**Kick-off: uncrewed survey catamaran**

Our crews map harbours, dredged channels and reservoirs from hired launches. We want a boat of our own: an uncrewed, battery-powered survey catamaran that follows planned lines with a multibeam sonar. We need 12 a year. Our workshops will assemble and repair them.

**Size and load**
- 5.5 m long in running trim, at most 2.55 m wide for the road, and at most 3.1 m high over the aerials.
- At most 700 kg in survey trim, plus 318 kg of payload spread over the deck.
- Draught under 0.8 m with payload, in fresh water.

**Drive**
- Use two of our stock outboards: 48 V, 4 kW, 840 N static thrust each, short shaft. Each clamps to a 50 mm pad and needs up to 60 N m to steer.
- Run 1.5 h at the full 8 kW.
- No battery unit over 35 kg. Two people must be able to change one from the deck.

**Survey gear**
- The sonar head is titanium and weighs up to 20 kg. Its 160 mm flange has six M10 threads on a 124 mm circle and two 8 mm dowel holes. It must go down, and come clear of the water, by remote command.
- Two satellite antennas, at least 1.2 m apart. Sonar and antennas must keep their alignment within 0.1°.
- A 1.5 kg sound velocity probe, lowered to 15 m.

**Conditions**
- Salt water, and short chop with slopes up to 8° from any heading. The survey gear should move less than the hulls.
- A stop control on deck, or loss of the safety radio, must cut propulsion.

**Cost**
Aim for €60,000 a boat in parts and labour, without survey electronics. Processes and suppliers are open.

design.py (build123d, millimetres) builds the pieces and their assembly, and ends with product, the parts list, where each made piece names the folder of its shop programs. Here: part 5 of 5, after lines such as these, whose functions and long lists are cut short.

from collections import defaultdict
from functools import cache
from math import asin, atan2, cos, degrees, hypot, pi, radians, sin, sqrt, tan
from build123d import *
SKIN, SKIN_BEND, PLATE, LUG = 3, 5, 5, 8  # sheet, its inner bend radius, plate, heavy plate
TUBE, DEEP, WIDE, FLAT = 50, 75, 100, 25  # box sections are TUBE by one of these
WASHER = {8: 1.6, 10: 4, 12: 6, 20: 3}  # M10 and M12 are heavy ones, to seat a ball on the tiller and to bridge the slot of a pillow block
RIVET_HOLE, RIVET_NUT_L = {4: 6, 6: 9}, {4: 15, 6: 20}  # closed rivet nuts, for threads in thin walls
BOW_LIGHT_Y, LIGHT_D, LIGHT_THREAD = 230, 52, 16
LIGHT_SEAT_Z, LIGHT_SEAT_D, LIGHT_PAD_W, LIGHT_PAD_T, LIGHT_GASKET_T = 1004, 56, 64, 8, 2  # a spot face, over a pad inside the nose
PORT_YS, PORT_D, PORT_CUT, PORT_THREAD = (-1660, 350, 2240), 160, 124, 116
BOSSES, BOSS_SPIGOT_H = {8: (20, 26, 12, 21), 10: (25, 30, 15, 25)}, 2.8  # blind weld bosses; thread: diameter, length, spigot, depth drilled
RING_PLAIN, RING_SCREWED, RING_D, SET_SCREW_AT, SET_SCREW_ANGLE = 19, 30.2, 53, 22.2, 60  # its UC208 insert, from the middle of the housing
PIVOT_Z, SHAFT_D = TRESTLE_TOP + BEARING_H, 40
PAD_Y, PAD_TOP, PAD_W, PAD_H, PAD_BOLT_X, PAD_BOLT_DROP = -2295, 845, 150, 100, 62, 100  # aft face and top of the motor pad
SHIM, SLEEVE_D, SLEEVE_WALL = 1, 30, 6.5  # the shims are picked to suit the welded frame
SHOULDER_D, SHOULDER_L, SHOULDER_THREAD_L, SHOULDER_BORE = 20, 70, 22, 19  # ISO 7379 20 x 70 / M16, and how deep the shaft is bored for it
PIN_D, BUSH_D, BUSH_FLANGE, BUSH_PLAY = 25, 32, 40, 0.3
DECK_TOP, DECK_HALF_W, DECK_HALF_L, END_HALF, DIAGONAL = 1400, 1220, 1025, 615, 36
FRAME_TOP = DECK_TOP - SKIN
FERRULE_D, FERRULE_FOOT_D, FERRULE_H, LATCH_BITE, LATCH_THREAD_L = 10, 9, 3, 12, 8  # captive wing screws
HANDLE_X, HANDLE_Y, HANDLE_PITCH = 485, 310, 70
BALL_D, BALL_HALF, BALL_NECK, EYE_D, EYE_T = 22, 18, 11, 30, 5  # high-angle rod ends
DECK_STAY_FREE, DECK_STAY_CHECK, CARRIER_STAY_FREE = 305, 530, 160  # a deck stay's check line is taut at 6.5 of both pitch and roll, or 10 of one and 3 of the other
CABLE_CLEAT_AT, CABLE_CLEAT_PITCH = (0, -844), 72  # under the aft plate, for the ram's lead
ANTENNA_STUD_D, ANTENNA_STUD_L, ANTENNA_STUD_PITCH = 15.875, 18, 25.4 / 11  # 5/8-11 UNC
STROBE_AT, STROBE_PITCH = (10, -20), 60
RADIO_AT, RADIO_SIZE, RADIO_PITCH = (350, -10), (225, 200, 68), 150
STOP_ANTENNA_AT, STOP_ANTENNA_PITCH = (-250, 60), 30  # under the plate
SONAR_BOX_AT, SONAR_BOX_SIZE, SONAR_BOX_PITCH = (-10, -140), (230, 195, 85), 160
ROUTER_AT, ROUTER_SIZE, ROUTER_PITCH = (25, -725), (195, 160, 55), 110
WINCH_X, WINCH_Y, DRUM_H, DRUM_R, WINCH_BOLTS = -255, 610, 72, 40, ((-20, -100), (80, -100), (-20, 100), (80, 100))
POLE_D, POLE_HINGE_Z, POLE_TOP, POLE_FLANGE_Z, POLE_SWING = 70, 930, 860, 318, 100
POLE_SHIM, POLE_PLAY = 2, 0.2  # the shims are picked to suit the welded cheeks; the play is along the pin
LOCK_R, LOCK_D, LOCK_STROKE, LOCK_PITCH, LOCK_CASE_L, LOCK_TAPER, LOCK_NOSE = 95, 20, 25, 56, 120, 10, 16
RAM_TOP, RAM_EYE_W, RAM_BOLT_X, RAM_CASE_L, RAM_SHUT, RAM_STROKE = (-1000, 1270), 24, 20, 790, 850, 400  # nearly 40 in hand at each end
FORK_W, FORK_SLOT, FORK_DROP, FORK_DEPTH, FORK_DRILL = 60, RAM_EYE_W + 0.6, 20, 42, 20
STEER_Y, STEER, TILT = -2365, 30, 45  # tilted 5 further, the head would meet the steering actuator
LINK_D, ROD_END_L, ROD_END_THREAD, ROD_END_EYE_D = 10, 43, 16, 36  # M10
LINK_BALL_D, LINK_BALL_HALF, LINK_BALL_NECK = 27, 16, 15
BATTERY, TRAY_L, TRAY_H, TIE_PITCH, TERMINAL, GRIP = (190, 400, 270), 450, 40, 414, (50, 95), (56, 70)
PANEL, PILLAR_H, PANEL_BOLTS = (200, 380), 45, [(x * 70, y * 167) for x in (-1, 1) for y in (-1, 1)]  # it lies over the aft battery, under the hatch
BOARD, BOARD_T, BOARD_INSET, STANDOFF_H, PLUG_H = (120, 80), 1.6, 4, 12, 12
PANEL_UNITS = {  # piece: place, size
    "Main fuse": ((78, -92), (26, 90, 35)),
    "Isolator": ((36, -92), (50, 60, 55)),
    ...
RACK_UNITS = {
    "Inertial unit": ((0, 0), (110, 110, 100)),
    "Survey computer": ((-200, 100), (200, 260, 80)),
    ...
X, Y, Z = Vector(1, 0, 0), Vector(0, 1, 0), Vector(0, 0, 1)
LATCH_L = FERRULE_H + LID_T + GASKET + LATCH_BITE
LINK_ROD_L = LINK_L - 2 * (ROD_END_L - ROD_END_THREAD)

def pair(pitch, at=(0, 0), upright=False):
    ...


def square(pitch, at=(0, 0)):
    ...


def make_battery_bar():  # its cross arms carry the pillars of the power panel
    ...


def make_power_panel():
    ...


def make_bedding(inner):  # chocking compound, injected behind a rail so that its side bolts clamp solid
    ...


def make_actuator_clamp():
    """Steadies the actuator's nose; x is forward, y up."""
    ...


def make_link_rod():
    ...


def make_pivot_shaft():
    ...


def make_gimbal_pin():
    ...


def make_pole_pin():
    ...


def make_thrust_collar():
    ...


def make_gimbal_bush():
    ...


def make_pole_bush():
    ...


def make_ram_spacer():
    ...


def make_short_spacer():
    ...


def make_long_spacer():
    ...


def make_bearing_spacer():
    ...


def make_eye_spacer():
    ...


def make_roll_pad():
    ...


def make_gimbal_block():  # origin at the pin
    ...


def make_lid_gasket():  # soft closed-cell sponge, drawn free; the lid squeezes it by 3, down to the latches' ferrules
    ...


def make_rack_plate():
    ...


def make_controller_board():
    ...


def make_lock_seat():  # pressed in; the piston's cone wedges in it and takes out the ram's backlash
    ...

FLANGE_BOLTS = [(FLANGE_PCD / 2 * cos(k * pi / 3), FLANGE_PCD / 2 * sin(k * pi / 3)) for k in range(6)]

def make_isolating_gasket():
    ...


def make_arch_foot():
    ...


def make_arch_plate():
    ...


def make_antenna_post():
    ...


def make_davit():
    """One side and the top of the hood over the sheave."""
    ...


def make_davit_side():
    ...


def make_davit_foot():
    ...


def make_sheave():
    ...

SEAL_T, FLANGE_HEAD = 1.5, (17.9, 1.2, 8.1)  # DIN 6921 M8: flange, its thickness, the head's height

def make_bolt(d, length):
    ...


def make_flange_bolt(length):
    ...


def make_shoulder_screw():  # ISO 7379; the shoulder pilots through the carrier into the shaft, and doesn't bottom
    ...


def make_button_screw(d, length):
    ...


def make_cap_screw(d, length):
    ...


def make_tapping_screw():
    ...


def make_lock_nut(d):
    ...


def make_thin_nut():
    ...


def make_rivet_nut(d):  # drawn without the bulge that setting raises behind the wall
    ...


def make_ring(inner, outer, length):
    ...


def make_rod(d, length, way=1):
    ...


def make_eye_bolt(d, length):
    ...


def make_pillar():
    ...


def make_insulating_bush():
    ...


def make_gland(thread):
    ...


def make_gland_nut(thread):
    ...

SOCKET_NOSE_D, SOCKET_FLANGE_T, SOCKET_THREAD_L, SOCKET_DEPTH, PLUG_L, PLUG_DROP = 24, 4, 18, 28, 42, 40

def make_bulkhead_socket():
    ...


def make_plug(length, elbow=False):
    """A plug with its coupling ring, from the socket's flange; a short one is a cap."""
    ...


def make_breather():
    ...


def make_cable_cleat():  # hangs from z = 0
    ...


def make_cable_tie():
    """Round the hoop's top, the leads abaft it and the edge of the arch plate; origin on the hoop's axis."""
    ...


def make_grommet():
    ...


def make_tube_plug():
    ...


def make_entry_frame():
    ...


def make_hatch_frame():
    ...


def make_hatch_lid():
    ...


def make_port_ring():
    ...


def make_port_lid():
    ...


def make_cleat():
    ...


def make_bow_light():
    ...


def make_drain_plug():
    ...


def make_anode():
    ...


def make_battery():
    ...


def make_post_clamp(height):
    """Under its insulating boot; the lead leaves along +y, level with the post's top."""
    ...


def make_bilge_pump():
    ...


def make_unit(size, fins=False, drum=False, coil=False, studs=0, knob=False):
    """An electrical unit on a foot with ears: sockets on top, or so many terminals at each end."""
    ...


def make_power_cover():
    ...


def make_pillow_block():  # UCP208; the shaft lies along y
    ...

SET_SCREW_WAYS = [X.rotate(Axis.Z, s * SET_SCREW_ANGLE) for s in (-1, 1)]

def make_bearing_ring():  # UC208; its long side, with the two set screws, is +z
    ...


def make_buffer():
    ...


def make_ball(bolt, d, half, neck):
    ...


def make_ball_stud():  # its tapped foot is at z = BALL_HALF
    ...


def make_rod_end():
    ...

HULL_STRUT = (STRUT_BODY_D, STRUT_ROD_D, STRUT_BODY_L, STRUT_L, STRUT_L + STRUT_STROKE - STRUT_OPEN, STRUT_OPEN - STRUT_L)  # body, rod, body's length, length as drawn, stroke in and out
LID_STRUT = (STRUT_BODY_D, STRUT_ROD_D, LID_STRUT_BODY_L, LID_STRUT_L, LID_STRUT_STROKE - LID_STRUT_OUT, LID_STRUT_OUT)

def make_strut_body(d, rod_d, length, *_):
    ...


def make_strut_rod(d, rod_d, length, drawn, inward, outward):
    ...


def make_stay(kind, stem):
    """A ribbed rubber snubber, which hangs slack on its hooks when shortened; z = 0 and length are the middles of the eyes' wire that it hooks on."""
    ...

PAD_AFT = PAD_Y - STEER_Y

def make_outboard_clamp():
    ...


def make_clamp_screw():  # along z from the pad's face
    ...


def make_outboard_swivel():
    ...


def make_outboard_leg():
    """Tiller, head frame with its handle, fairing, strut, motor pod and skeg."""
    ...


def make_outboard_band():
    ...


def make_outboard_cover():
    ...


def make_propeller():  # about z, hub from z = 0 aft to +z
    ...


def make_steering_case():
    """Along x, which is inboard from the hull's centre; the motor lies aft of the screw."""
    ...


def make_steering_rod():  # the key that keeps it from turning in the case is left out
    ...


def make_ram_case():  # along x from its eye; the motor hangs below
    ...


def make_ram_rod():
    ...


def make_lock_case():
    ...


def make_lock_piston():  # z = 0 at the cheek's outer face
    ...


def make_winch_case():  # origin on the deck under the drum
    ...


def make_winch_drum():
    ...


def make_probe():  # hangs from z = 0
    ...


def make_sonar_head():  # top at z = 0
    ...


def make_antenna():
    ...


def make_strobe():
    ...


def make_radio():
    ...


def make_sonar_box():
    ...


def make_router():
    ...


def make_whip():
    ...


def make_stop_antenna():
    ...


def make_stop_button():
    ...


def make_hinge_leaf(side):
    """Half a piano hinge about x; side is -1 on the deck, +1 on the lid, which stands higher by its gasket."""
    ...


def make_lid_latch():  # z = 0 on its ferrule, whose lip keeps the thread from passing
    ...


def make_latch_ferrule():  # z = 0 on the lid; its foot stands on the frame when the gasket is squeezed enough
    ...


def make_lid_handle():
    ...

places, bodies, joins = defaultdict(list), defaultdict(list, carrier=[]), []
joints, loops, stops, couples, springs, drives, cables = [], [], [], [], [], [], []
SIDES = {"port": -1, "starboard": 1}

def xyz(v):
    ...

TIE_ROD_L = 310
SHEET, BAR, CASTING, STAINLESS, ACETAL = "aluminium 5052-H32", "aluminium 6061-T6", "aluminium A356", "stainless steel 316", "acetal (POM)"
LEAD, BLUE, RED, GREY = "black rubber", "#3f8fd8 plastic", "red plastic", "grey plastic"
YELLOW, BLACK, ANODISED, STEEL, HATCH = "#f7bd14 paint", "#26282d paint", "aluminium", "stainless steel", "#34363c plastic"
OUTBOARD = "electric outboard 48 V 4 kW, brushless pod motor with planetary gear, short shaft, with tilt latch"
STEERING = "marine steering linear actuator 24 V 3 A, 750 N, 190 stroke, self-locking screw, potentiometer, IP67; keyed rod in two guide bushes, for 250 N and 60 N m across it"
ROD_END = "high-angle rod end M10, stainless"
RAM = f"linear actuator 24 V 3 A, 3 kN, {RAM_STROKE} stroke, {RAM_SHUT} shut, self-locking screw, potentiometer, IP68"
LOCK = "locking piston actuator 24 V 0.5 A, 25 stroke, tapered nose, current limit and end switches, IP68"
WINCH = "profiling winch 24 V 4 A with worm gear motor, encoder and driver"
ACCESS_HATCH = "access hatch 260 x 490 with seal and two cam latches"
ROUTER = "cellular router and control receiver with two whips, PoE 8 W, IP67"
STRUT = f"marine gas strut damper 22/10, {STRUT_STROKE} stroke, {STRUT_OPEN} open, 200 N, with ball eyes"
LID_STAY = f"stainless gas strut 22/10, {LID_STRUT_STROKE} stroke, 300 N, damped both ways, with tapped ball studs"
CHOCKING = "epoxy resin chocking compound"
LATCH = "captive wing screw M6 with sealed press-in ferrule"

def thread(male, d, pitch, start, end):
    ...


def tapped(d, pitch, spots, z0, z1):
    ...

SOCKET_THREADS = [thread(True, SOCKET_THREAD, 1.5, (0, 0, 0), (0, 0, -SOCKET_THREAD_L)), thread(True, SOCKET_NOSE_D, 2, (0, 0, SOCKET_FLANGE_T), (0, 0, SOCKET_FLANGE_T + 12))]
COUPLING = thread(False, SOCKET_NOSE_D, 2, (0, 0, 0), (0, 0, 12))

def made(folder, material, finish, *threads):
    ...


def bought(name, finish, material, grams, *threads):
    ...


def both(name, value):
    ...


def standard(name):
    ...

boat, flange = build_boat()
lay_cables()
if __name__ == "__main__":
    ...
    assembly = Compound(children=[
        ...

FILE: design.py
        *[spot * make_arch_foot() for spot in places["Arch foot"]],  # Arch foot
        *[spot * make_arch_plate() for spot in places["Arch plate"]],  # Arch plate
        *[spot * make_davit() for spot in places["Davit"]],  # Davit
        *[spot * make_davit_side() for spot in places["Davit side"]],  # Davit side
        *[spot * make_davit_foot() for spot in places["Davit foot"]],  # Davit foot
        *[spot * make_battery_bar() for spot in places["Battery bar"]],  # Battery bar
        *[spot * make_power_panel() for spot in places["Power panel"]],  # Power panel
        *[spot * make_rack_plate() for spot in places["Rack plate"]],  # Rack plate
        *[spot * make_actuator_clamp() for spot in places["Actuator clamp"]],  # Actuator clamp
        *[spot * make_gimbal_block() for spot in places["Gimbal block"]],  # Gimbal block
        *[spot * make_short_spacer() for spot in places["Short spacer"]],  # Short spacer
        *[spot * make_long_spacer() for spot in places["Long spacer"]],  # Long spacer
        *[spot * make_bearing_spacer() for spot in places["Bearing spacer"]],  # Bearing spacer
        *[spot * make_eye_spacer() for spot in places["Eye spacer"]],  # Eye spacer
        *[spot * make_pivot_shaft() for spot in places["Pivot shaft"]],  # Pivot shaft
        *[spot * make_gimbal_pin() for spot in places["Gimbal pin"]],  # Gimbal pin
        *[spot * make_pole_pin() for spot in places["Pole pin"]],  # Pole pin
        *[spot * make_lock_seat() for spot in places["Lock seat"]],  # Lock seat
        *[spot * make_link_rod() for spot in places["Link rod"]],  # Link rod
        *[spot * make_antenna_post() for spot in places["Antenna post"]],  # Antenna post
        *[spot * make_thrust_collar() for spot in places["Thrust collar"]],  # Thrust collar
        *[spot * make_gimbal_bush() for spot in places["Gimbal bush"]],  # Gimbal bush
        *[spot * make_pole_bush() for spot in places["Pole bush"]],  # Pole bush
        *[spot * make_ram_spacer() for spot in places["Ram spacer"]],  # Ram spacer
        *[spot * make_sheave() for spot in places["Sheave"]],  # Sheave
        *[spot * make_isolating_gasket() for spot in places["Isolating gasket"]],  # Isolating gasket
        *[spot * make_roll_pad() for spot in places["Roll pad"]],  # Roll pad
        *[spot * make_lid_gasket() for spot in places["Lid gasket"]],  # Lid gasket
        *[spot * make_controller_board() for spot in places["Controller board"]],  # Controller board
        *[spot * make_bedding(True) for spot in places["Inner bedding"]],  # Inner bedding
        *[spot * make_bedding(False) for spot in places["Outer bedding"]],  # Outer bedding
        *[spot * make_hatch_frame() for spot in places["Hatch frame"]],  # Hatch frame
        *[spot * make_hatch_lid() for spot in places["Hatch lid"]],  # Hatch lid
        *[spot * make_port_ring() for spot in places["Port ring"]],  # Port ring
        *[spot * make_port_lid() for spot in places["Port lid"]],  # Port lid
        *[spot * make_cleat() for spot in places["Cleat"]],  # Cleat
        *[spot * make_bow_light() for spot in places["Bow light"]],  # Bow light
        *[spot * make_ring(LIGHT_THREAD + 0.2, LIGHT_D, LIGHT_GASKET_T) for spot in places["Light gasket"]],  # Light gasket
        *[spot * make_drain_plug() for spot in places["Drain plug"]],  # Drain plug
        *[spot * make_anode() for spot in places["Anode"]],  # Anode
        *[spot * make_battery() for spot in places["Battery"]],  # Battery
        *[spot * make_post_clamp(42) for spot in places["Terminal fuse"]],  # Terminal fuse
        *[spot * make_post_clamp(28) for spot in places["Post clamp"]],  # Post clamp
        *[spot * make_rod(8, TIE_ROD_L, -1) for spot in places["Tie rod"]],  # Tie rod
        *[spot * make_ring(8.1, TIE_PITCH - BATTERY[1], BATTERY[2]) for spot in places["Rod sleeve"]],  # Rod sleeve
        *[spot * make_pillar() for spot in places["Pillar"]],  # Pillar
        *[spot * make_bilge_pump() for spot in places["Bilge pump"]],  # Bilge pump
        *[spot * make_unit(PANEL_UNITS["Main fuse"][1], studs=1) for spot in places["Main fuse"]],  # Main fuse
        *[spot * make_unit(PANEL_UNITS["Isolator"][1], studs=1, knob=True) for spot in places["Isolator"]],  # Isolator
        *[spot * make_unit(PANEL_UNITS["Contactor"][1], drum=True, coil=True, studs=1) for spot in places["Contactor"]],  # Contactor
        *[spot * make_unit(PANEL_UNITS["Precharge unit"][1], coil=True, studs=1) for spot in places["Precharge unit"]],  # Precharge unit
        *[spot * make_unit(PANEL_UNITS["Negative bus"][1], studs=1) for spot in places["Negative bus"]],  # Negative bus
        *[spot * make_unit(PANEL_UNITS["Hull converter"][1], studs=2) for spot in places["Hull converter"]],  # Hull converter
        *[spot * make_unit(PANEL_UNITS["Feed fuses"][1], studs=2) for spot in places["Feed fuses"]],  # Feed fuses
        *[spot * make_power_cover() for spot in places["Power cover"]],  # Power cover
        *[spot * make_unit(RACK_UNITS["Inertial unit"][1]) for spot in places["Inertial unit"]],  # Inertial unit
        *[spot * make_unit(RACK_UNITS["Survey computer"][1], fins=True) for spot in places["Survey computer"]],  # Survey computer
        *[spot * make_unit(RACK_UNITS["Network switch"][1]) for spot in places["Network switch"]],  # Network switch
        *[spot * make_unit(RACK_UNITS["Autopilot"][1]) for spot in places["Autopilot"]],  # Autopilot
        *[spot * make_unit(RACK_UNITS["Fuse block"][1]) for spot in places["Fuse block"]],  # Fuse block
        *[spot * make_unit(RACK_UNITS["Deck converter"][1], fins=True) for spot in places["Deck converter"]],  # Deck converter
        *[spot * make_unit(RACK_UNITS["Stop relay"][1]) for spot in places["Stop relay"]],  # Stop relay
        *[spot * make_unit(RACK_UNITS["Bus junction"][1]) for spot in places["Bus junction"]],  # Bus junction
        *[spot * make_ring(3, 4.2, STANDOFF_H) for spot in places["Standoff"]],  # Standoff
        *[spot * make_tapping_screw() for spot in places["Tapping screw"]],  # Tapping screw
        *[spot * make_ring(21, 37, WASHER[20]) for spot in places["Washer M20"]],  # Washer M20
        *[spot * make_ring(13, 30, WASHER[12]) for spot in places["Washer M12"]],  # Washer M12
        *[spot * make_ring(10.5, 25, WASHER[10]) for spot in places["Washer M10"]],  # Washer M10
        *[spot * make_ring(8.4, 16, WASHER[8]) for spot in places["Washer M8"]],  # Washer M8
        *[spot * make_thin_nut() for spot in places["Thin nut M10"]],  # Thin nut M10
        *[spot * make_ring(21, 56, SHIM) for spot in places["Shim"]],  # Shim
        *[spot * make_ring(PIN_D + BUSH_PLAY, BUSH_FLANGE, POLE_SHIM) for spot in places["Pole shim"]],  # Pole shim
        *[spot * make_ring(6.2, 12, SEAL_T) for spot in places["Sealing washer M6"]],  # Sealing washer M6
        *[spot * make_ring(8.2, 16, SEAL_T) for spot in places["Sealing washer M8"]],  # Sealing washer M8
        *[spot * make_rivet_nut(4) for spot in places["Rivet nut M4"]],  # Rivet nut M4
        *[spot * make_rivet_nut(6) for spot in places["Rivet nut M6"]],  # Rivet nut M6
        *[spot * make_ring(8.4, 38, 3) for spot in places["Pin washer"]],  # Pin washer
        *[spot * make_rod(8, 24) for spot in places["Dowel"]],  # Dowel
        *[spot * make_insulating_bush() for spot in places["Insulating bush"]],  # Insulating bush
        *[spot * make_eye_bolt(10, 25) for spot in places["Short eye bolt"]],  # Short eye bolt
        *[spot * make_eye_bolt(8, 62) for spot in places["Eye bolt"]],  # Eye bolt
        *[spot * make_eye_bolt(8, 88) for spot in places["Long eye bolt"]],  # Long eye bolt
        *[spot * make_eye_bolt(12, 100) for spot in places["Deck eye bolt"]],  # Deck eye bolt
        *[spot * make_grommet() for spot in places["Grommet"]],  # Grommet
        *[spot * make_entry_frame() for spot in places["Entry frame"]],  # Entry frame
        *[spot * make_bulkhead_socket() for spot in places["Umbilical socket"]],  # Umbilical socket
        *[spot * make_plug(PLUG_L) for spot in places["Umbilical plug"]],  # Umbilical plug
        *[spot * make_plug(PLUG_L, elbow=True) for spot in places["Umbilical elbow"]],  # Umbilical elbow
        *[spot * make_bulkhead_socket() for spot in places["Charge socket"]],  # Charge socket
        *[spot * make_plug(20) for spot in places["Charge cap"]],  # Charge cap
        *[spot * make_breather() for spot in places["Breather drain"]],  # Breather drain
        *[spot * make_cable_cleat() for spot in places["Cable cleat"]],  # Cable cleat
        *[spot * make_cable_tie() for spot in places["Cable tie"]],  # Cable tie
        *[spot * make_pillow_block() for spot in places["Pillow block"]],  # Pillow block
        *[spot * make_bearing_ring() for spot in places["Bearing ring"]],  # Bearing ring
        *[spot * make_rod(8, 8, -1) for spot in places["Set screw"]],  # Set screw
        *[spot * make_tube_plug() for spot in places["Tube plug"]],  # Tube plug
        *[spot * make_buffer() for spot in places["Buffer"]],  # Buffer
        *[spot * make_strut_body(*HULL_STRUT) for spot in places["Gas strut"]],  # Gas strut
        *[spot * make_strut_rod(*HULL_STRUT) for spot in places["Gas strut rod"]],  # Gas strut rod
        *[spot * make_ball(8, BALL_D, BALL_HALF, BALL_NECK) for spot in places["Gas strut ball"]],  # Gas strut ball
        *[spot * make_strut_body(*LID_STRUT) for spot in places["Lid strut"]],  # Lid strut
        *[spot * make_strut_rod(*LID_STRUT) for spot in places["Lid strut rod"]],  # Lid strut rod
        *[spot * make_ball_stud() for spot in places["Lid strut ball"]],  # Lid strut ball
        *[spot * make_stay("Deck stay", 70) for spot in places["Deck stay"]],  # Deck stay
        *[spot * make_stay("Carrier stay", 24) for spot in places["Carrier stay"]],  # Carrier stay
        *[spot * make_outboard_clamp() for spot in places["Outboard clamp"]],  # Outboard clamp
        *[spot * make_clamp_screw() for spot in places["Outboard clamp screw"]],  # Outboard clamp screw
        *[spot * make_outboard_swivel() for spot in places["Outboard swivel"]],  # Outboard swivel
        *[spot * make_outboard_leg() for spot in places["Outboard leg"]],  # Outboard leg
        *[spot * make_outboard_cover() for spot in places["Outboard cover"]],  # Outboard cover
        *[spot * make_outboard_band() for spot in places["Outboard band"]],  # Outboard band
        *[spot * make_propeller() for spot in places["Propeller"]],  # Propeller
        *[spot * make_steering_case() for spot in places["Steering actuator"]],  # Steering actuator
        *[spot * make_steering_rod() for spot in places["Steering rod"]],  # Steering rod
        *[spot * make_rod_end() for spot in places["Rod end"]],  # Rod end
        *[spot * make_ball(10, LINK_BALL_D, LINK_BALL_HALF, LINK_BALL_NECK) for spot in places["Rod end ball"]],  # Rod end ball
        *[spot * make_ram_case() for spot in places["Pole actuator"]],  # Pole actuator
        *[spot * make_ram_rod() for spot in places["Pole actuator rod"]],  # Pole actuator rod
        *[spot * make_lock_case() for spot in places["Pole lock"]],  # Pole lock
        *[spot * make_lock_piston() for spot in places["Lock piston"]],  # Lock piston
        *[spot * make_sonar_head() for spot in places["Sonar head"]],  # Sonar head
        *[spot * make_winch_case() for spot in places["Winch case"]],  # Winch case
        *[spot * make_winch_drum() for spot in places["Winch drum"]],  # Winch drum
        *[spot * make_probe() for spot in places["Profiler probe"]],  # Profiler probe
        *[spot * make_antenna() for spot in places["Satellite antenna"]],  # Satellite antenna
        *[spot * make_strobe() for spot in places["Strobe"]],  # Strobe
        *[spot * make_radio() for spot in places["Radio"]],  # Radio
        *[spot * make_sonar_box() for spot in places["Sonar interface"]],  # Sonar interface
        *[spot * make_router() for spot in places["Router"]],  # Router
        *[spot * make_whip() for spot in places["Whip"]],  # Whip
        *[spot * make_stop_antenna() for spot in places["Stop antenna"]],  # Stop antenna
        *[spot * make_stop_button() for spot in places["Stop button"]],  # Stop button
        *[spot * make_hinge_leaf(-1) for spot in places["Deck hinge leaf"]],  # Deck hinge leaf
        *[spot * make_hinge_leaf(1) for spot in places["Lid hinge leaf"]],  # Lid hinge leaf
        *[spot * make_lid_latch() for spot in places["Lid latch"]],  # Lid latch
        *[spot * make_latch_ferrule() for spot in places["Latch ferrule"]],  # Latch ferrule
        *[spot * make_lid_handle() for spot in places["Lid handle"]],  # Lid handle
        *[spot * make_bolt(8, 12) for spot in places["Bolt M8x12"]],  # Bolt M8x12
        *[spot * make_bolt(8, 16) for spot in places["Bolt M8x16"]],  # Bolt M8x16
        *[spot * make_bolt(8, 20) for spot in places["Bolt M8x20"]],  # Bolt M8x20
        *[spot * make_bolt(8, 25) for spot in places["Bolt M8x25"]],  # Bolt M8x25
        *[spot * make_bolt(8, 60) for spot in places["Bolt M8x60"]],  # Bolt M8x60
        *[spot * make_bolt(8, 65) for spot in places["Bolt M8x65"]],  # Bolt M8x65
        *[spot * make_bolt(8, 90) for spot in places["Bolt M8x90"]],  # Bolt M8x90
        *[spot * make_bolt(8, 100) for spot in places["Bolt M8x100"]],  # Bolt M8x100
        *[spot * make_bolt(10, 30) for spot in places["Bolt M10x30"]],  # Bolt M10x30
        *[spot * make_bolt(12, 90) for spot in places["Bolt M12x90"]],  # Bolt M12x90
        *[spot * make_flange_bolt(20) for spot in places["Flange bolt M8x20"]],  # Flange bolt M8x20
        *[spot * make_shoulder_screw() for spot in places["Shoulder screw"]],  # Shoulder screw
        *[spot * make_cap_screw(6, 14) for spot in places["Cap screw M6x14"]],  # Cap screw M6x14
        *[spot * make_cap_screw(6, 25) for spot in places["Cap screw M6x25"]],  # Cap screw M6x25
        *[spot * make_cap_screw(8, 30) for spot in places["Cap screw M8x30"]],  # Cap screw M8x30
        *[spot * make_cap_screw(8, 80) for spot in places["Cap screw M8x80"]],  # Cap screw M8x80
        *[spot * make_lock_nut(8) for spot in places["Lock nut M8"]],  # Lock nut M8
        *[spot * make_lock_nut(10) for spot in places["Lock nut M10"]],  # Lock nut M10
        *[spot * make_lock_nut(12) for spot in places["Lock nut M12"]],  # Lock nut M12
        *[spot * make_bolt(10, 50) for spot in places["Pin bolt M10x50"]],  # Pin bolt M10x50
        *[spot * make_bolt(10, 65) for spot in places["Pin bolt M10x65"]],  # Pin bolt M10x65
        *[spot * make_bolt(10, 70) for spot in places["Pin bolt M10x70"]],  # Pin bolt M10x70
        *[spot * make_bolt(10, 80) for spot in places["Pin bolt M10x80"]],  # Pin bolt M10x80
        *[spot * make_bolt(12, 80) for spot in places["Pin bolt M12x80"]],  # Pin bolt M12x80
        *[spot * make_bolt(12, 110) for spot in places["Pin bolt M12x110"]],  # Pin bolt M12x110
        *[spot * make_button_screw(3, 6) for spot in places["Screw M3x6"]],  # Screw M3x6
        *[spot * make_button_screw(4, 6) for spot in places["Screw M4x6"]],  # Screw M4x6
        *[spot * make_button_screw(4, 8) for spot in places["Screw M4x8"]],  # Screw M4x8
        *[spot * make_button_screw(4, 10) for spot in places["Screw M4x10"]],  # Screw M4x10
        *[spot * make_button_screw(4, 16) for spot in places["Screw M4x16"]],  # Screw M4x16
        *[spot * make_button_screw(4, 20) for spot in places["Screw M4x20"]],  # Screw M4x20
        *[spot * make_button_screw(6, 12) for spot in places["Screw M6x12"]],  # Screw M6x12
        *[spot * make_button_screw(6, 16) for spot in places["Screw M6x16"]],  # Screw M6x16
        *[spot * make_gland(16) for spot in places["Gland M16"]],  # Gland M16
        *[spot * make_gland_nut(20) for spot in places["Gland nut M20"]],  # Gland nut M20
        *[spot * make_gland(25) for spot in places["Gland M25"]],  # Gland M25
        *[spot * make_gland_nut(25) for spot in places["Gland nut M25"]],  # Gland nut M25
        *[spot * make_gland(32) for spot in places["Gland M32"]],  # Gland M32
        *[spot * make_gland_nut(32) for spot in places["Gland nut M32"]],  # Gland nut M32
    ])

    product = {
        "name": "Uncrewed survey catamaran, 5.5 m",
        "yearly": 12,
        "pieces": {
            "Hull shell": made("hull_shell", SHEET, YELLOW),
            "Port aft deck": made("port_aft_deck", SHEET, YELLOW),
            "Starboard aft deck": made("starboard_aft_deck", SHEET, YELLOW),
            "Fore deck": made("fore_deck", SHEET, YELLOW),
            "Ring frame": made("ring_frame", SHEET, YELLOW),
            "Aft bulkhead": made("aft_bulkhead", SHEET, YELLOW),
            "Fore bulkhead": made("fore_bulkhead", SHEET, YELLOW),
            "Transom": made("transom", SHEET, YELLOW),
            "Keel": made("keel", SHEET, YELLOW),
            "Right bow side": made("right_bow_side", SHEET, YELLOW),
            "Left bow side": made("left_bow_side", SHEET, YELLOW),
            "Right bow bottom": made("right_bow_bottom", SHEET, YELLOW),
            "Left bow bottom": made("left_bow_bottom", SHEET, YELLOW),
            "Nose bulkhead": made("nose_bulkhead", SHEET, YELLOW),
            "Battery tray": made("battery_tray", SHEET, YELLOW),
            "Pump pad": made("pump_pad", SHEET, YELLOW),
            "Nose": made("nose", CASTING, YELLOW),
            "Stringer": made("stringer", BAR, YELLOW),
            "Weld boss": made("weld_boss", BAR, YELLOW, *tapped(8, 1.25, [(0, 0)], 0, 3 - BOSSES[8][-1])),
            "Eye boss": made("eye_boss", BAR, YELLOW, *tapped(10, 1.5, [(0, 0)], 0, 4 - BOSSES[10][-1])),
            "Drain boss": made("drain_boss", BAR, YELLOW),
            "Small gland boss": made("small_gland_boss", BAR, YELLOW),
            "Large gland boss": made("large_gland_boss", BAR, YELLOW),
            "Port inner rail": made("port_inner_rail", BAR, BLACK),
            "Port outer rail": made("port_outer_rail", BAR, BLACK),
            "Starboard inner rail": made("starboard_inner_rail", BAR, BLACK),
            "Starboard outer rail": made("starboard_outer_rail", BAR, BLACK),
            "Port inner stern rail": made("port_inner_stern_rail", BAR, BLACK),
            "Port outer stern rail": made("port_outer_stern_rail", BAR, BLACK),
            "Starboard inner stern rail": made("starboard_inner_stern_rail", BAR, BLACK),
            "Starboard outer stern rail": made("starboard_outer_stern_rail", BAR, BLACK),
            "Stern tube": made("stern_tube", BAR, BLACK),
            "Trestle leg": made("trestle_leg", BAR, BLACK),
            "Trestle top": made("trestle_top", BAR, BLACK),
            "Trestle tie": made("trestle_tie", BAR, BLACK),
            "Stern post": made("stern_post", BAR, BLACK),
            "Stern arm": made("stern_arm", BAR, BLACK),
            "Stern brace": made("stern_brace", BAR, BLACK),
            "Motor tube": made("motor_tube", BAR, BLACK),
            "Motor pad": made("motor_pad", BAR, BLACK),
            "Cross beam": made("cross_beam", BAR, BLACK),
            "Beam doubler": made("beam_doubler", BAR, BLACK),
            "Outer beam": made("outer_beam", BAR, BLACK),
            "Inner beam": made("inner_beam", BAR, BLACK),
            "Hanger leg": made("hanger_leg", BAR, BLACK),
            "Hanger top": made("hanger_top", BAR, BLACK),
            "Crush sleeve": made("crush_sleeve", BAR, BLACK),
            "Aft end tube": made("aft_end_tube", BAR, BLACK),
            "Fore end tube": made("fore_end_tube", BAR, BLACK),
            "Aft diagonal": made("aft_diagonal", BAR, BLACK),
            "Fore diagonal": made("fore_diagonal", BAR, BLACK),
            "Buffer seat": made("buffer_seat", BAR, BLACK),
            "Side tube": made("side_tube", BAR, BLACK),
            "Post core": made("post_core", BAR, BLACK),
            "Ram bracket": made("ram_bracket", BAR, BLACK, *tapped(8, 1.25, pair(2 * RAM_BOLT_X), FRAME_TOP - DEEP - RAM_TOP[1], FRAME_TOP - DEEP - RAM_TOP[1] + 3 - FORK_DRILL)),
            "Deck stringer": made("deck_stringer", BAR, BLACK),
            "Deck girder": made("deck_girder", BAR, BLACK),
            "Aft bay beam": made("aft_bay_beam", BAR, BLACK),
            "Fore bay beam": made("fore_bay_beam", BAR, BLACK),
            "Gimbal beam": made("gimbal_beam", BAR, BLACK),
            "Rack bearer": made("rack_bearer", BAR, BLACK),
            "Lid rib": made("lid_rib", BAR, BLACK),
            "Lid side rib": made("lid_side_rib", BAR, BLACK),
            "Pole": made("pole", BAR, BLACK),
            "Pole hub": made("pole_hub", BAR, BLACK),
            "Hoop": made("hoop", BAR, BLACK),
            "Hoop shoe": made("hoop_shoe", BAR, BLACK),
            "Rung": made("rung", BAR, BLACK),
            "Gusset": made("gusset", SHEET, BLACK),
            "Bearing stop": made("bearing_stop", SHEET, BLACK),
            "Stern plate": made("stern_plate", SHEET, BLACK),
            "Actuator lug": made("actuator_lug", SHEET, BLACK),
            "Gimbal post": made("gimbal_post", SHEET, BLACK),
            "Strut lug": made("strut_lug", SHEET, BLACK),
            "Aft plate": made("aft_plate", SHEET, BLACK),
            "Fore plate": made("fore_plate", SHEET, BLACK),
            "Lid": made("lid", SHEET, BLACK),
            "Bay tub": made("bay_tub", SHEET, BLACK),
            "Bay side": made("bay_side", SHEET, BLACK),
            "Plain cheek": made("plain_cheek", SHEET, BLACK),
            "Lock cheek": made("lock_cheek", SHEET, BLACK),
            "Pole plate": made("pole_plate", SHEET, BLACK),
            "Lock quadrant": made("lock_quadrant", SHEET, BLACK),
            "Pole flange": made("pole_flange", SHEET, BLACK),
            "Arch foot": made("arch_foot", SHEET, BLACK),
            "Arch plate": made("arch_plate", SHEET, BLACK),
            "Davit": made("davit", SHEET, BLACK),
            "Davit side": made("davit_side", SHEET, BLACK),
            "Davit foot": made("davit_foot", SHEET, BLACK),
            "Battery bar": made("battery_bar", SHEET, ANODISED),
            "Power panel": made("power_panel", SHEET, ANODISED),
            "Rack plate": made("rack_plate", SHEET, ANODISED),
            "Actuator clamp": made("actuator_clamp", SHEET, ANODISED),
            "Gimbal block": made("gimbal_block", BAR, ANODISED),
            "Short spacer": made("short_spacer", BAR, ANODISED),
            "Long spacer": made("long_spacer", BAR, ANODISED),
            "Bearing spacer": made("bearing_spacer", BAR, ANODISED),
            "Eye spacer": made("eye_spacer", BAR, ANODISED),
            "Pivot shaft": made("pivot_shaft", STAINLESS, STEEL),
            "Gimbal pin": made("gimbal_pin", STAINLESS, STEEL),
            "Pole pin": made("pole_pin", STAINLESS, STEEL),
            "Lock seat": made("lock_seat", STAINLESS, STEEL),
            "Link rod": made("link_rod", STAINLESS, STEEL, thread(True, LINK_D, 1.5, (0, 0, 0), (0, 0, ROD_END_THREAD + 8)), thread(True, LINK_D, 1.5, (0, 0, LINK_ROD_L), (0, 0, LINK_ROD_L - ROD_END_THREAD - 8))),
            "Antenna post": made("antenna_post", STAINLESS, STEEL),
            "Thrust collar": made("thrust_collar", ACETAL, "black plastic"),
            "Gimbal bush": made("gimbal_bush", ACETAL, "black plastic"),
            "Pole bush": made("pole_bush", ACETAL, "black plastic"),
            "Ram spacer": made("ram_spacer", ACETAL, "black plastic"),
            "Sheave": made("sheave", ACETAL, "black plastic"),
            "Isolating gasket": made("isolating_gasket", ACETAL, "black plastic"),
            "Roll pad": made("roll_pad", "rubber EPDM", "black rubber"),
            "Lid gasket": made("lid_gasket", "foam", "black rubber"),
            "Controller board": made("controller_board", "FR4", "green plastic"),
            "Inner bedding": bought(CHOCKING, "black plastic", "resin", 650),
            "Outer bedding": bought(CHOCKING, "black plastic", "resin", 650),
            "Hatch frame": bought(ACCESS_HATCH, HATCH, "ASA", 350),
            "Hatch lid": bought(ACCESS_HATCH, HATCH, "ASA", 900),
            "Port ring": bought("inspection port ring 160", HATCH, "ASA", 60, thread(False, PORT_THREAD, 4, (0, 0, 3), (0, 0, -14))),
            "Port lid": bought("screw-in inspection port lid 160 with O-ring", HATCH, "ASA", 120, thread(True, PORT_THREAD, 4, (0, 0, 3), (0, 0, -12))),
            "Cleat": bought("cleat 150", STEEL, "stainless steel 316", 220),
            "Bow light": bought("LED navigation light 24 V 2 W with a potted 600 tail and keyed M8 plug, IP67", "white plastic", "PC", 110, thread(True, LIGHT_THREAD, 1.5, (0, 0, 0), (0, 0, -14))),
            "Light gasket": bought("EPDM sealing washer 16 x 52 x 2", "black rubber", "rubber EPDM", 5),
            "Drain plug": bought("nylon drain plug M16 x 1.5 with sealing washer", "black plastic", "PA6", 6, thread(True, 16, 1.5, (0, 0, 0), (0, 0, -12))),
            "Anode": bought("zinc disc anode 90", "zinc", "zinc", 550),
            "Battery": bought("lithium iron phosphate battery module 25.6 V 150 Ah with two handles, BMS protection and thermistor", "dark grey plastic", "ABS", 30000),
            "Terminal fuse": bought("terminal fuse 125 A 80 V on its post clamp, with insulating boot", "red rubber", "brass", 150),
            "Post clamp": bought("battery post clamp with insulating boot", "black rubber", "brass", 90),
            "Tie rod": standard(f"ROD M8x{TIE_ROD_L}"),
            "Rod sleeve": bought("rubber hose 8 x 14, cut to length", "black rubber", "rubber EPDM", 33),
            "Pillar": bought("hexagon spacer M8 x 45, male and female, A4", STEEL, "stainless steel 316", 48, thread(True, 8, 1.25, (0, 0, 0), (0, 0, 0.5 - LUG)), *tapped(8, 1.25, [(0, 0)], PILLAR_H, PILLAR_H - 16)),
            "Bilge pump": bought("automatic bilge pump 48 V 40 W with float switch and sealed socket", "white plastic", "ABS", 450),
            "Main fuse": bought("ANL fuse 100 A 80 V in its holder", "black plastic", "PA6-GF30 V0", 140),
            "Isolator": bought("rotary battery isolator switch 60 V 250 A with extended knob", "red plastic", "PA6-GF30 V0", 300),
            "Contactor": bought("sealed contactor 200 A with auxiliary contact, coil 24 V 2 W", "black plastic", "PA6-GF30 V0", 430),
            "Precharge unit": bought("precharge relay unit 60 V with 47 ohm 25 W resistor, 3 A fuse and isolated charged signal, coil 24 V 0.5 W", "aluminium", "aluminium", 120),
            "Negative bus": bought("bus bar terminal block 200 A", "black plastic", "PA6-GF30 V0", 130),
            "Hull converter": bought("isolated DC-DC converter 48 V to 24 V 15 A with input fuse", "aluminium", "aluminium", 420),
            "Feed fuses": bought("fuse holder 80 V with plus and minus studs and two two-pole outlets, 40 A and 3 A", "black plastic", "PA6-GF30 V0", 150),
            "Power cover": bought("splash-proof enclosure cover 200 x 380 x 110 with brush-strip cable entries", "light grey plastic", "PC V0", 650),
            "Inertial unit": bought("inertial navigation unit with dual GNSS receiver, 12 V 7 W", "#d86a1c paint", "aluminium", 1400),
            "Survey computer": bought("fanless industrial PC 12 V 60 W", "dark grey paint", "aluminium", 4200),
            "Network switch": bought("Ethernet switch with PoE, 12 V 20 W", "blue paint", "aluminium", 500),
            "Autopilot": bought("autopilot with CAN, 12 V 4 W", "black plastic", "ABS", 150),
            "Fuse block": bought("fuse block 24 V 40 A with two diode-coupled inputs", "black plastic", "PA6-GF30 V0", 450),
            "Deck converter": bought("isolated DC-DC converter 24 V to 12 V 12 A", "aluminium", "aluminium", 450),
            "Stop relay": bought("radio-held safety stop relay 24 V, 868 MHz, with watchdog and antenna socket", "yellow plastic", "ABS V0", 280),
            "Bus junction": bought("six-way M12 junction box for CAN, stop line and 24 V", "black plastic", "PA6-GF30 V0", 180),
            "Standoff": standard(f"STANDOFF M3x{STANDOFF_H}"),
            "Tapping screw": standard("TAPPING 4.8x16"),
            "Washer M20": standard("ISO7089 M20"),
            "Washer M12": bought("heavy washer DIN 7349, 13 x 30 x 6, A4", STEEL, "stainless steel 316", 27),
            "Washer M10": bought("heavy washer DIN 7349, 10.5 x 25 x 4, A4", STEEL, "stainless steel 316", 13),
            "Washer M8": standard("ISO7089 M8"),
            "Thin nut M10": standard("ISO4035 M10"),
            "Shim": bought("pack of shim washers 21 x 56, 0 to 2 thick, A4", STEEL, "stainless steel 316", 17),
            "Pole shim": bought("pack of shim washers 25 x 40, 0 to 4 thick, A4", STEEL, "stainless steel 316", 12),
            "Sealing washer M6": bought("bonded sealing washer M6, A4 with EPDM lip", STEEL, "stainless steel 316", 1),
            "Sealing washer M8": bought("bonded sealing washer M8, A4 with EPDM lip", STEEL, "stainless steel 316", 2),
            "Rivet nut M4": bought("closed-end knurled rivet nut M4, flush head, A4", STEEL, "stainless steel 316", 2, *tapped(4, 0.7, [(0, 0)], -4, 2 - RIVET_NUT_L[4])),
            "Rivet nut M6": bought("closed-end knurled rivet nut M6, flush head, A4", STEEL, "stainless steel 316", 6, *tapped(6, 1, [(0, 0)], -5, 2 - RIVET_NUT_L[6])),
            "Pin washer": bought("large washer 8.4 x 38 x 3, A4", STEEL, "stainless steel 316", 25),
            "Dowel": bought("glass-epoxy dowel 8 x 24", "green plastic", "FR4", 2),
            "Insulating bush": bought("glass-epoxy insulating bush M10 with collar", "green plastic", "FR4", 2),
            "Short eye bolt": bought("forged swivel eye bolt M10 x 25, A4, working load 4 kN in any direction", STEEL, "stainless steel 316", 120, thread(True, 10, 1.5, (0, 0, 0), (0, 0, -25))),
            "Eye bolt": bought("forged shoulder eye bolt M8 x 62, A4", STEEL, "stainless steel 316", 65, thread(True, 8, 1.25, (0, 0, -35), (0, 0, -62))),
            "Long eye bolt": bought("forged shoulder eye bolt M8 x 88, A4", STEEL, "stainless steel 316", 75, thread(True, 8, 1.25, (0, 0, -60), (0, 0, -88))),
            "Deck eye bolt": bought("forged swivel eye bolt M12 x 100, A4, working load 5 kN in any direction", STEEL, "stainless steel 316", 230, thread(True, 12, 1.75, (0, 0, -65), (0, 0, -100))),
            "Grommet": bought("rubber grommet for a 40 hole", "black rubber", "rubber EPDM", 8),
            "Entry frame": bought("split seven-way cable entry frame with grommets, IP66", "black plastic", "PA6-GF30", 70),
            "Umbilical socket": bought("keyed seven-pole bulkhead socket M25, 20 A, IP68", "#e07a28 plastic", "PA6-GF30 V0", 45, *SOCKET_THREADS),
            "Umbilical plug": bought("keyed seven-pole plug, 20 A, IP68", "black plastic", "PA6-GF30 V0", 50, COUPLING),
            "Umbilical elbow": bought("keyed seven-pole elbow plug, 20 A, IP68", "black plastic", "PA6-GF30 V0", 60, COUPLING),
            "Charge socket": bought("keyed two-pole charging socket M25, 60 V 50 A, touch-safe, IP68", "black plastic", "PA6-GF30 V0", 50, *SOCKET_THREADS),
            "Charge cap": bought("sealing cap for the charging socket", "black plastic", "PA6-GF30 V0", 15, COUPLING),
            "Breather drain": bought("breather drain M20 x 1.5, IP66", "nickel", "brass", 50, thread(True, 20, 1.5, (0, 0, 0), (0, 0, -10))),
            "Cable cleat": bought("split cable cleat for a 7 lead, with M6 inserts", "black plastic", "PA6-GF30", 40, *tapped(6, 1, pair(CABLE_CLEAT_PITCH), 0, -16)),
            "Cable tie": bought("cable tie 4.8 x 200, UV-stable", "light grey plastic", "PA6", 1),
            "Pillow block": bought("stainless pillow block bearing UCP208", STEEL, "stainless steel 304", 1500),
            "Bearing ring": bought("stainless pillow block bearing UCP208", STEEL, "stainless steel 420", 450, *[thread(False, 8, 1, xyz(way * SHAFT_D / 2 + Z * SET_SCREW_AT), xyz(way * RING_D / 2 + Z * SET_SCREW_AT)) for way in SET_SCREW_WAYS]),
            "Set screw": bought("cup-point set screw M8 x 1 x 8 of a UC208 insert", STEEL, "stainless steel 316", 2, thread(True, 8, 1, (0, 0, 0), (0, 0, -8))),
            "Tube plug": bought("ribbed tube plug 60 x 50", "black plastic", "LDPE", 15),
            "Buffer": bought("rubber buffer 36 x 54 with M6 stud", "black rubber", "rubber NR", 70, thread(True, 6, 1, (0, 0, 0), (0, 0, -16))),
            "Gas strut": bought(STRUT, "black paint", "stainless steel 316", 400),
            "Gas strut rod": bought(STRUT, "chrome", "stainless steel 316", 280),
            "Gas strut ball": bought(STRUT, STEEL, "stainless steel 316", 35),
            "Lid strut": bought(LID_STAY, STEEL, "stainless steel 316", 300),
            "Lid strut rod": bought(LID_STAY, "chrome", "stainless steel 316", 190),
            "Lid strut ball": bought(LID_STAY, STEEL, "stainless steel 316", 45, *tapped(8, 1.25, [(0, 0)], BALL_HALF, 0)),
            "Deck stay": bought(f"sheathed rubber snubber with stainless snap hooks, {DECK_STAY_FREE} free, 4 N/mm; its wound-on nylon check line, 8 kN, is taut at {DECK_STAY_CHECK} and then gives 50 N/mm", "black rubber", "rubber NR", 200),
            "Carrier stay": bought(f"sheathed rubber snubber with stainless snap hooks, {CARRIER_STAY_FREE} free, 5 N/mm", "black rubber", "rubber NR", 100),
            "Outboard clamp": bought(OUTBOARD, "#7c828c paint", "aluminium", 2600, *[thread(False, 8, 1.25, (x, PAD_AFT, -PAD_BOLT_DROP), (x, PAD_AFT - 20, -PAD_BOLT_DROP)) for x, _ in pair(2 * PAD_BOLT_X)]),
            "Outboard clamp screw": bought(OUTBOARD, "#e04a20 plastic", "stainless steel 316", 120),
            "Outboard swivel": bought(OUTBOARD, "#7c828c paint", "aluminium", 1100),
            "Outboard leg": bought(OUTBOARD, "#c9ccd3 paint", "aluminium", 11500),
            "Outboard cover": bought(OUTBOARD, "black plastic", "ASA", 900),
            "Outboard band": bought(OUTBOARD, "black plastic", "ASA", 100),
            "Propeller": bought(OUTBOARD, "#f05a1e plastic", "PA6-GF30", 700),
            "Steering actuator": bought(STEERING, "#dcdee2 paint", "aluminium", 1700),
            "Steering rod": bought(STEERING, STEEL, "stainless steel 316", 450),
            "Rod end": bought(ROD_END, STEEL, "stainless steel 316", 50, thread(False, LINK_D, 1.5, (ROD_END_L, 0, 0), (ROD_END_L - ROD_END_THREAD - 2, 0, 0))),
            "Rod end ball": bought(ROD_END, STEEL, "stainless steel 316", 65),
            "Pole actuator": bought(RAM, "dark grey paint", "aluminium", 4400),
            "Pole actuator rod": bought(RAM, STEEL, "stainless steel 316", 1300),
            "Pole lock": bought(LOCK, "dark grey paint", "aluminium", 450),
            "Lock piston": bought(LOCK, STEEL, "stainless steel 316", 160),

            "Sonar head": bought("multibeam sonar head 200 to 400 kHz", "black plastic", "titanium", 11000, *tapped(10, 1.5, FLANGE_BOLTS, 0, -22)),
            "Winch case": bought(WINCH, BLACK, "aluminium", 5500, *tapped(8, 1.25, WINCH_BOLTS, 0, 16)),
            "Winch drum": bought(WINCH, BLUE, "acetal", 900),
            "Profiler probe": bought("sound velocity profiler with its own battery", "light grey plastic", "acetal", 1500),
            "Satellite antenna": bought("GNSS antenna 165 with 5/8-11 thread", "white plastic", "ASA", 450, *tapped(ANTENNA_STUD_D, ANTENNA_STUD_PITCH, [(0, 0)], 0, ANTENNA_STUD_L + 3)),
            "Strobe": bought("LED strobe beacon 24 V 10 W", "#e9dede plastic", "PC", 380, *tapped(6, 1, pair(STROBE_PITCH), 0, 14)),
            "Radio": bought("outdoor data radio with two rod antennas, PoE 12 W", "white plastic", "ASA", 1900, *tapped(6, 1, square(RADIO_PITCH), 0, 14)),
            "Sonar interface": bought("sonar interface unit 24 V 60 W, IP67", "white paint", "aluminium", 2800, *tapped(6, 1, square(SONAR_BOX_PITCH), 0, 14)),
            "Router": bought(ROUTER, "white plastic", "ASA", 900, *tapped(6, 1, square(ROUTER_PITCH), 0, 14)),
            "Whip": bought(ROUTER, "black plastic", "TPU", 30),
            "Stop antenna": bought("stub antenna 868 MHz with TNC socket, IP67", "black plastic", "ASA", 70, *tapped(6, 1, pair(STOP_ANTENNA_PITCH), 0, 14)),
            "Stop button": bought("latching emergency stop button in a box, IP67", "red plastic", "PC", 130),
            "Deck hinge leaf": bought("offset piano hinge 280", STEEL, "stainless steel 316", 140),
            "Lid hinge leaf": bought("offset piano hinge 280", STEEL, "stainless steel 316", 120),
            "Lid latch": bought(LATCH, STEEL, "stainless steel 316", 60, thread(True, 6, 1, (0, 0, LATCH_THREAD_L - LATCH_L), (0, 0, -LATCH_L))),
            "Latch ferrule": bought(LATCH, STEEL, "stainless steel 316", 8),
            "Lid handle": bought("bow handle 70", "black plastic", "PA6-GF30", 25, *tapped(6, 1, pair(HANDLE_PITCH, upright=True), 0, 14)),
            "Bolt M8x12": standard("ISO4017 M8x12"),
            "Bolt M8x16": standard("ISO4017 M8x16"),
            "Bolt M8x20": standard("ISO4017 M8x20 with thread lock patch"),  # the washers that it holds on the pins rub on the rocking deck
            "Bolt M8x25": standard("ISO4017 M8x25"),
            "Bolt M8x60": standard("ISO4017 M8x60"),
            "Bolt M8x65": standard("ISO4017 M8x65"),
            "Bolt M8x90": standard("ISO4017 M8x90"),
            "Bolt M8x100": standard("ISO4017 M8x100"),
            "Bolt M10x30": standard("ISO4017 M10x30"),
            "Bolt M12x90": standard("ISO4017 M12x90"),
            "Flange bolt M8x20": bought("DIN 6921 flange bolt M8x20, A4", STEEL, "stainless steel 316", 17, thread(True, 8, 1.25, (0, 0, 0), (0, 0, -20))),
            "Shoulder screw": bought("ISO 7379 shoulder screw 20 x 70, M16, A4", STEEL, "stainless steel 316", 285, thread(True, 16, 2, (0, 0, -SHOULDER_L), (0, 0, -SHOULDER_L - SHOULDER_THREAD_L))),
            "Cap screw M6x14": standard("ISO4762 M6x14"),
            "Cap screw M6x25": standard("ISO4762 M6x25"),
            "Cap screw M8x30": standard("ISO4762 M8x30"),
            "Cap screw M8x80": standard("ISO4762 M8x80"),
            "Lock nut M8": standard("ISO7040 M8"),
            "Lock nut M10": standard("ISO7040 M10"),
            "Lock nut M12": standard("ISO7040 M12"),
            "Pin bolt M10x50": bought("ISO 4014 part-threaded hexagon bolt M10x50, A4-80", STEEL, "stainless steel 316", 45, thread(True, 10, 1.5, (0, 0, -24), (0, 0, -50))),
            "Pin bolt M10x65": bought("ISO 4014 part-threaded hexagon bolt M10x65, A4-80", STEEL, "stainless steel 316", 54, thread(True, 10, 1.5, (0, 0, -39), (0, 0, -65))),
            "Pin bolt M10x70": bought("ISO 4014 part-threaded hexagon bolt M10x70, A4-80", STEEL, "stainless steel 316", 57, thread(True, 10, 1.5, (0, 0, -44), (0, 0, -70))),
            "Pin bolt M10x80": bought("ISO 4014 part-threaded hexagon bolt M10x80, A4-80", STEEL, "stainless steel 316", 63, thread(True, 10, 1.5, (0, 0, -54), (0, 0, -80))),
            "Pin bolt M12x80": bought("ISO 4014 part-threaded hexagon bolt M12x80, A4-80", STEEL, "stainless steel 316", 91, thread(True, 12, 1.75, (0, 0, -50), (0, 0, -80))),
            "Pin bolt M12x110": bought("ISO 4014 part-threaded hexagon bolt M12x110, A4-80", STEEL, "stainless steel 316", 117, thread(True, 12, 1.75, (0, 0, -80), (0, 0, -110))),
            "Screw M3x6": standard("ISO7380 M3x6"),
            "Screw M4x6": standard("ISO7380 M4x6"),
            "Screw M4x8": standard("ISO7380 M4x8"),
            "Screw M4x10": standard("ISO7380 M4x10"),
            "Screw M4x16": standard("ISO7380 M4x16"),
            "Screw M4x20": standard("ISO7380 M4x20"),
            "Screw M6x12": standard("ISO7380 M6x12"),
            "Screw M6x16": standard("ISO7380 M6x16"),
            "Gland M16": bought("cable gland M16 x 1.5, IP68, nickel-plated brass", "nickel", "brass", 32, thread(True, 16, 1.5, (0, 0, 0), (0, 0, -15))),
            "Gland nut M20": bought("gland lock nut M20 x 1.5", "nickel", "brass", 10, thread(False, 20, 1.5, (0, 0, 0), (0, 0, 5))),
            "Gland M25": bought("cable gland M25 x 1.5, IP68, nickel-plated brass", "nickel", "brass", 50, thread(True, 25, 1.5, (0, 0, 0), (0, 0, -15))),
            "Gland nut M25": bought("gland lock nut M25 x 1.5", "nickel", "brass", 12, thread(False, 25, 1.5, (0, 0, 0), (0, 0, 5))),
            "Gland M32": bought("cable gland M32 x 1.5, IP68, nickel-plated brass", "nickel", "brass", 64, thread(True, 32, 1.5, (0, 0, 0), (0, 0, -15))),
            "Gland nut M32": bought("gland lock nut M32 x 1.5", "nickel", "brass", 16, thread(False, 32, 1.5, (0, 0, 0), (0, 0, 5))),
        },
        "bodies": dict(bodies),
        "joins": joins,
        "joints": joints,
        "loops": loops,
        "stops": stops,
        "couples": couples,
        "springs": springs,
        "drives": drives,
        "carries": [{"on": ["Aft plate-1", "Lid-1", "Fore plate-1"], "newtons": 3120}],
        "tools": [
            {"on": flange, "at": [0, 0, POLE_FLANGE_Z], "payload_kg": 20},
            {"on": "Fore plate-1", "at": [0, 0, DECK_TOP], "payload_kg": 318},  # spread over both plates and the lid
        ],
        # Rails
        #   51.2 V, 100 A, each hull: two battery modules in series, each with a 125 A terminal fuse; 100 A main fuse, isolator, contactor, outboard.
        #     The precharge unit lies across the contactor and fills the outboard's capacitors at 1.1 A; the board closes the contactor once 2 V are left across it.
        #   51.2 V, always live, each hull: feed fuses behind the main fuse; 40 A to the charging socket (shore charger 56.8 V 30 A, 5 h), 3 A to the bilge pump.
        #   24 V, 15 A, each hull: converter with its own input fuse, behind the isolator; feeds the hull's board, and the bay through the umbilical.
        #     Each board has a 7.5 A fuse at its input, 5 A for its bridges, 0.5 A for its coils, 0.5 A for lamp and stop line, and 0.1 A for its potentiometers.
        #   24 V, 15 A, deck: both umbilicals, diode-coupled in the fuse block; sonar box, winch, strobe, stop relay, bay board.
        #   12 V, 12 A, deck: converter; computer, inertial unit, autopilot, and the switch that powers radio and router.
        # Loads
        #   Outboard, 80 A: its own driver; 17 cable with two 16 mm2 cores rated 125 C, from contactor and negative bus, and a CAN pair with its ground from the drive plug.
        #   Steering actuator, 3 A, and its potentiometer: bridge A of the hull's board (four 60 V MOSFETs and a shunt with its amplifier, 0.6 W); 6 cable.
        #   Contactor with its auxiliary contact, which shows a weld, precharge unit and bow light: their own plugs on the hull's board. Bilge pump, 0.8 A, with its own float switch: feed fuses.
        #   Pole actuator, 3 A, and potentiometer: bridge A of the bay's board. Pole lock, 0.5 A, and end switches: bridge B.
        #   Winch, 4 A, with its own driver and encoder: 6 cable (24 V, CAN, stop line) from the bus junction.
        #   Sonar head: 11 cable to the sonar box. Satellite antennas: coax to the inertial unit. No fans; the screws and the worm hold without brakes.
        # Stop: two buttons and the radio-held relay in series carry 24 V to the bay's board, and through bus junction and umbilicals to the bus plugs of the hulls' boards.
        #   Open, they drop both contactors and precharge relays, every bridge and the winch; computer, pumps and lights stay on. The relay's antenna is on the arch, on a 5 coax.
        # CAN: autopilot, three boards and the winch, through the bus junction, on the 24 V ground; the terminator links are set on the two hull boards only.
        #   Each outboard has a bus of its own to its hull's board, isolated there and grounded at the outboard's driver. Both CAN plugs of each board have a TVS array.
        "cables": cables,
        "order": boat.steps,
        "balances": True,
        "show": [
            {"move": {"port pitch": 6, "starboard pitch": -6, "roll": 4, **both("tilt", 0), **both("propeller", 1080)}, "seconds": 1.1},
            {"move": {"port pitch": -6, "starboard pitch": 6, "roll": -4, **both("tilt", 0), **both("steering", 28), **both("propeller", 2520)}, "seconds": 1.5},
            {"move": {**both("pitch", 0), "roll": 0, **both("tilt", 0), **both("steering", -28), **both("propeller", 3600), "winch": 1200, "sheave": 1330, "pole lock": LOCK_STROKE}, "seconds": 1.4},
            {"move": {**both("tilt", 0), **both("steering", 0), **both("propeller", 4320), "winch": 0, "sheave": 0, "pole": POLE_SWING}, "seconds": 1.6},
            {"move": {"pole lock": 0}, "seconds": 0.4},
        ],
        "spec": {
            "size": [2440, 5500, 2750],
            "grams": 600000,
            "volts": 48,
            "watts": 8000,
            "run_hours": 1.5,
            "work": [{"drive": f"{side} steering rod", "by": "motor", "out": f"{side} steering", "travel": 2 * STEER, "newtons": 60000, "rated": 750} for side in SIDES],
            "loads": [{"on": f"Propeller-{k}", "newtons": 840, "way": [0, 1, 0]} for k in (1, 2)],  # static thrust
        },
    }
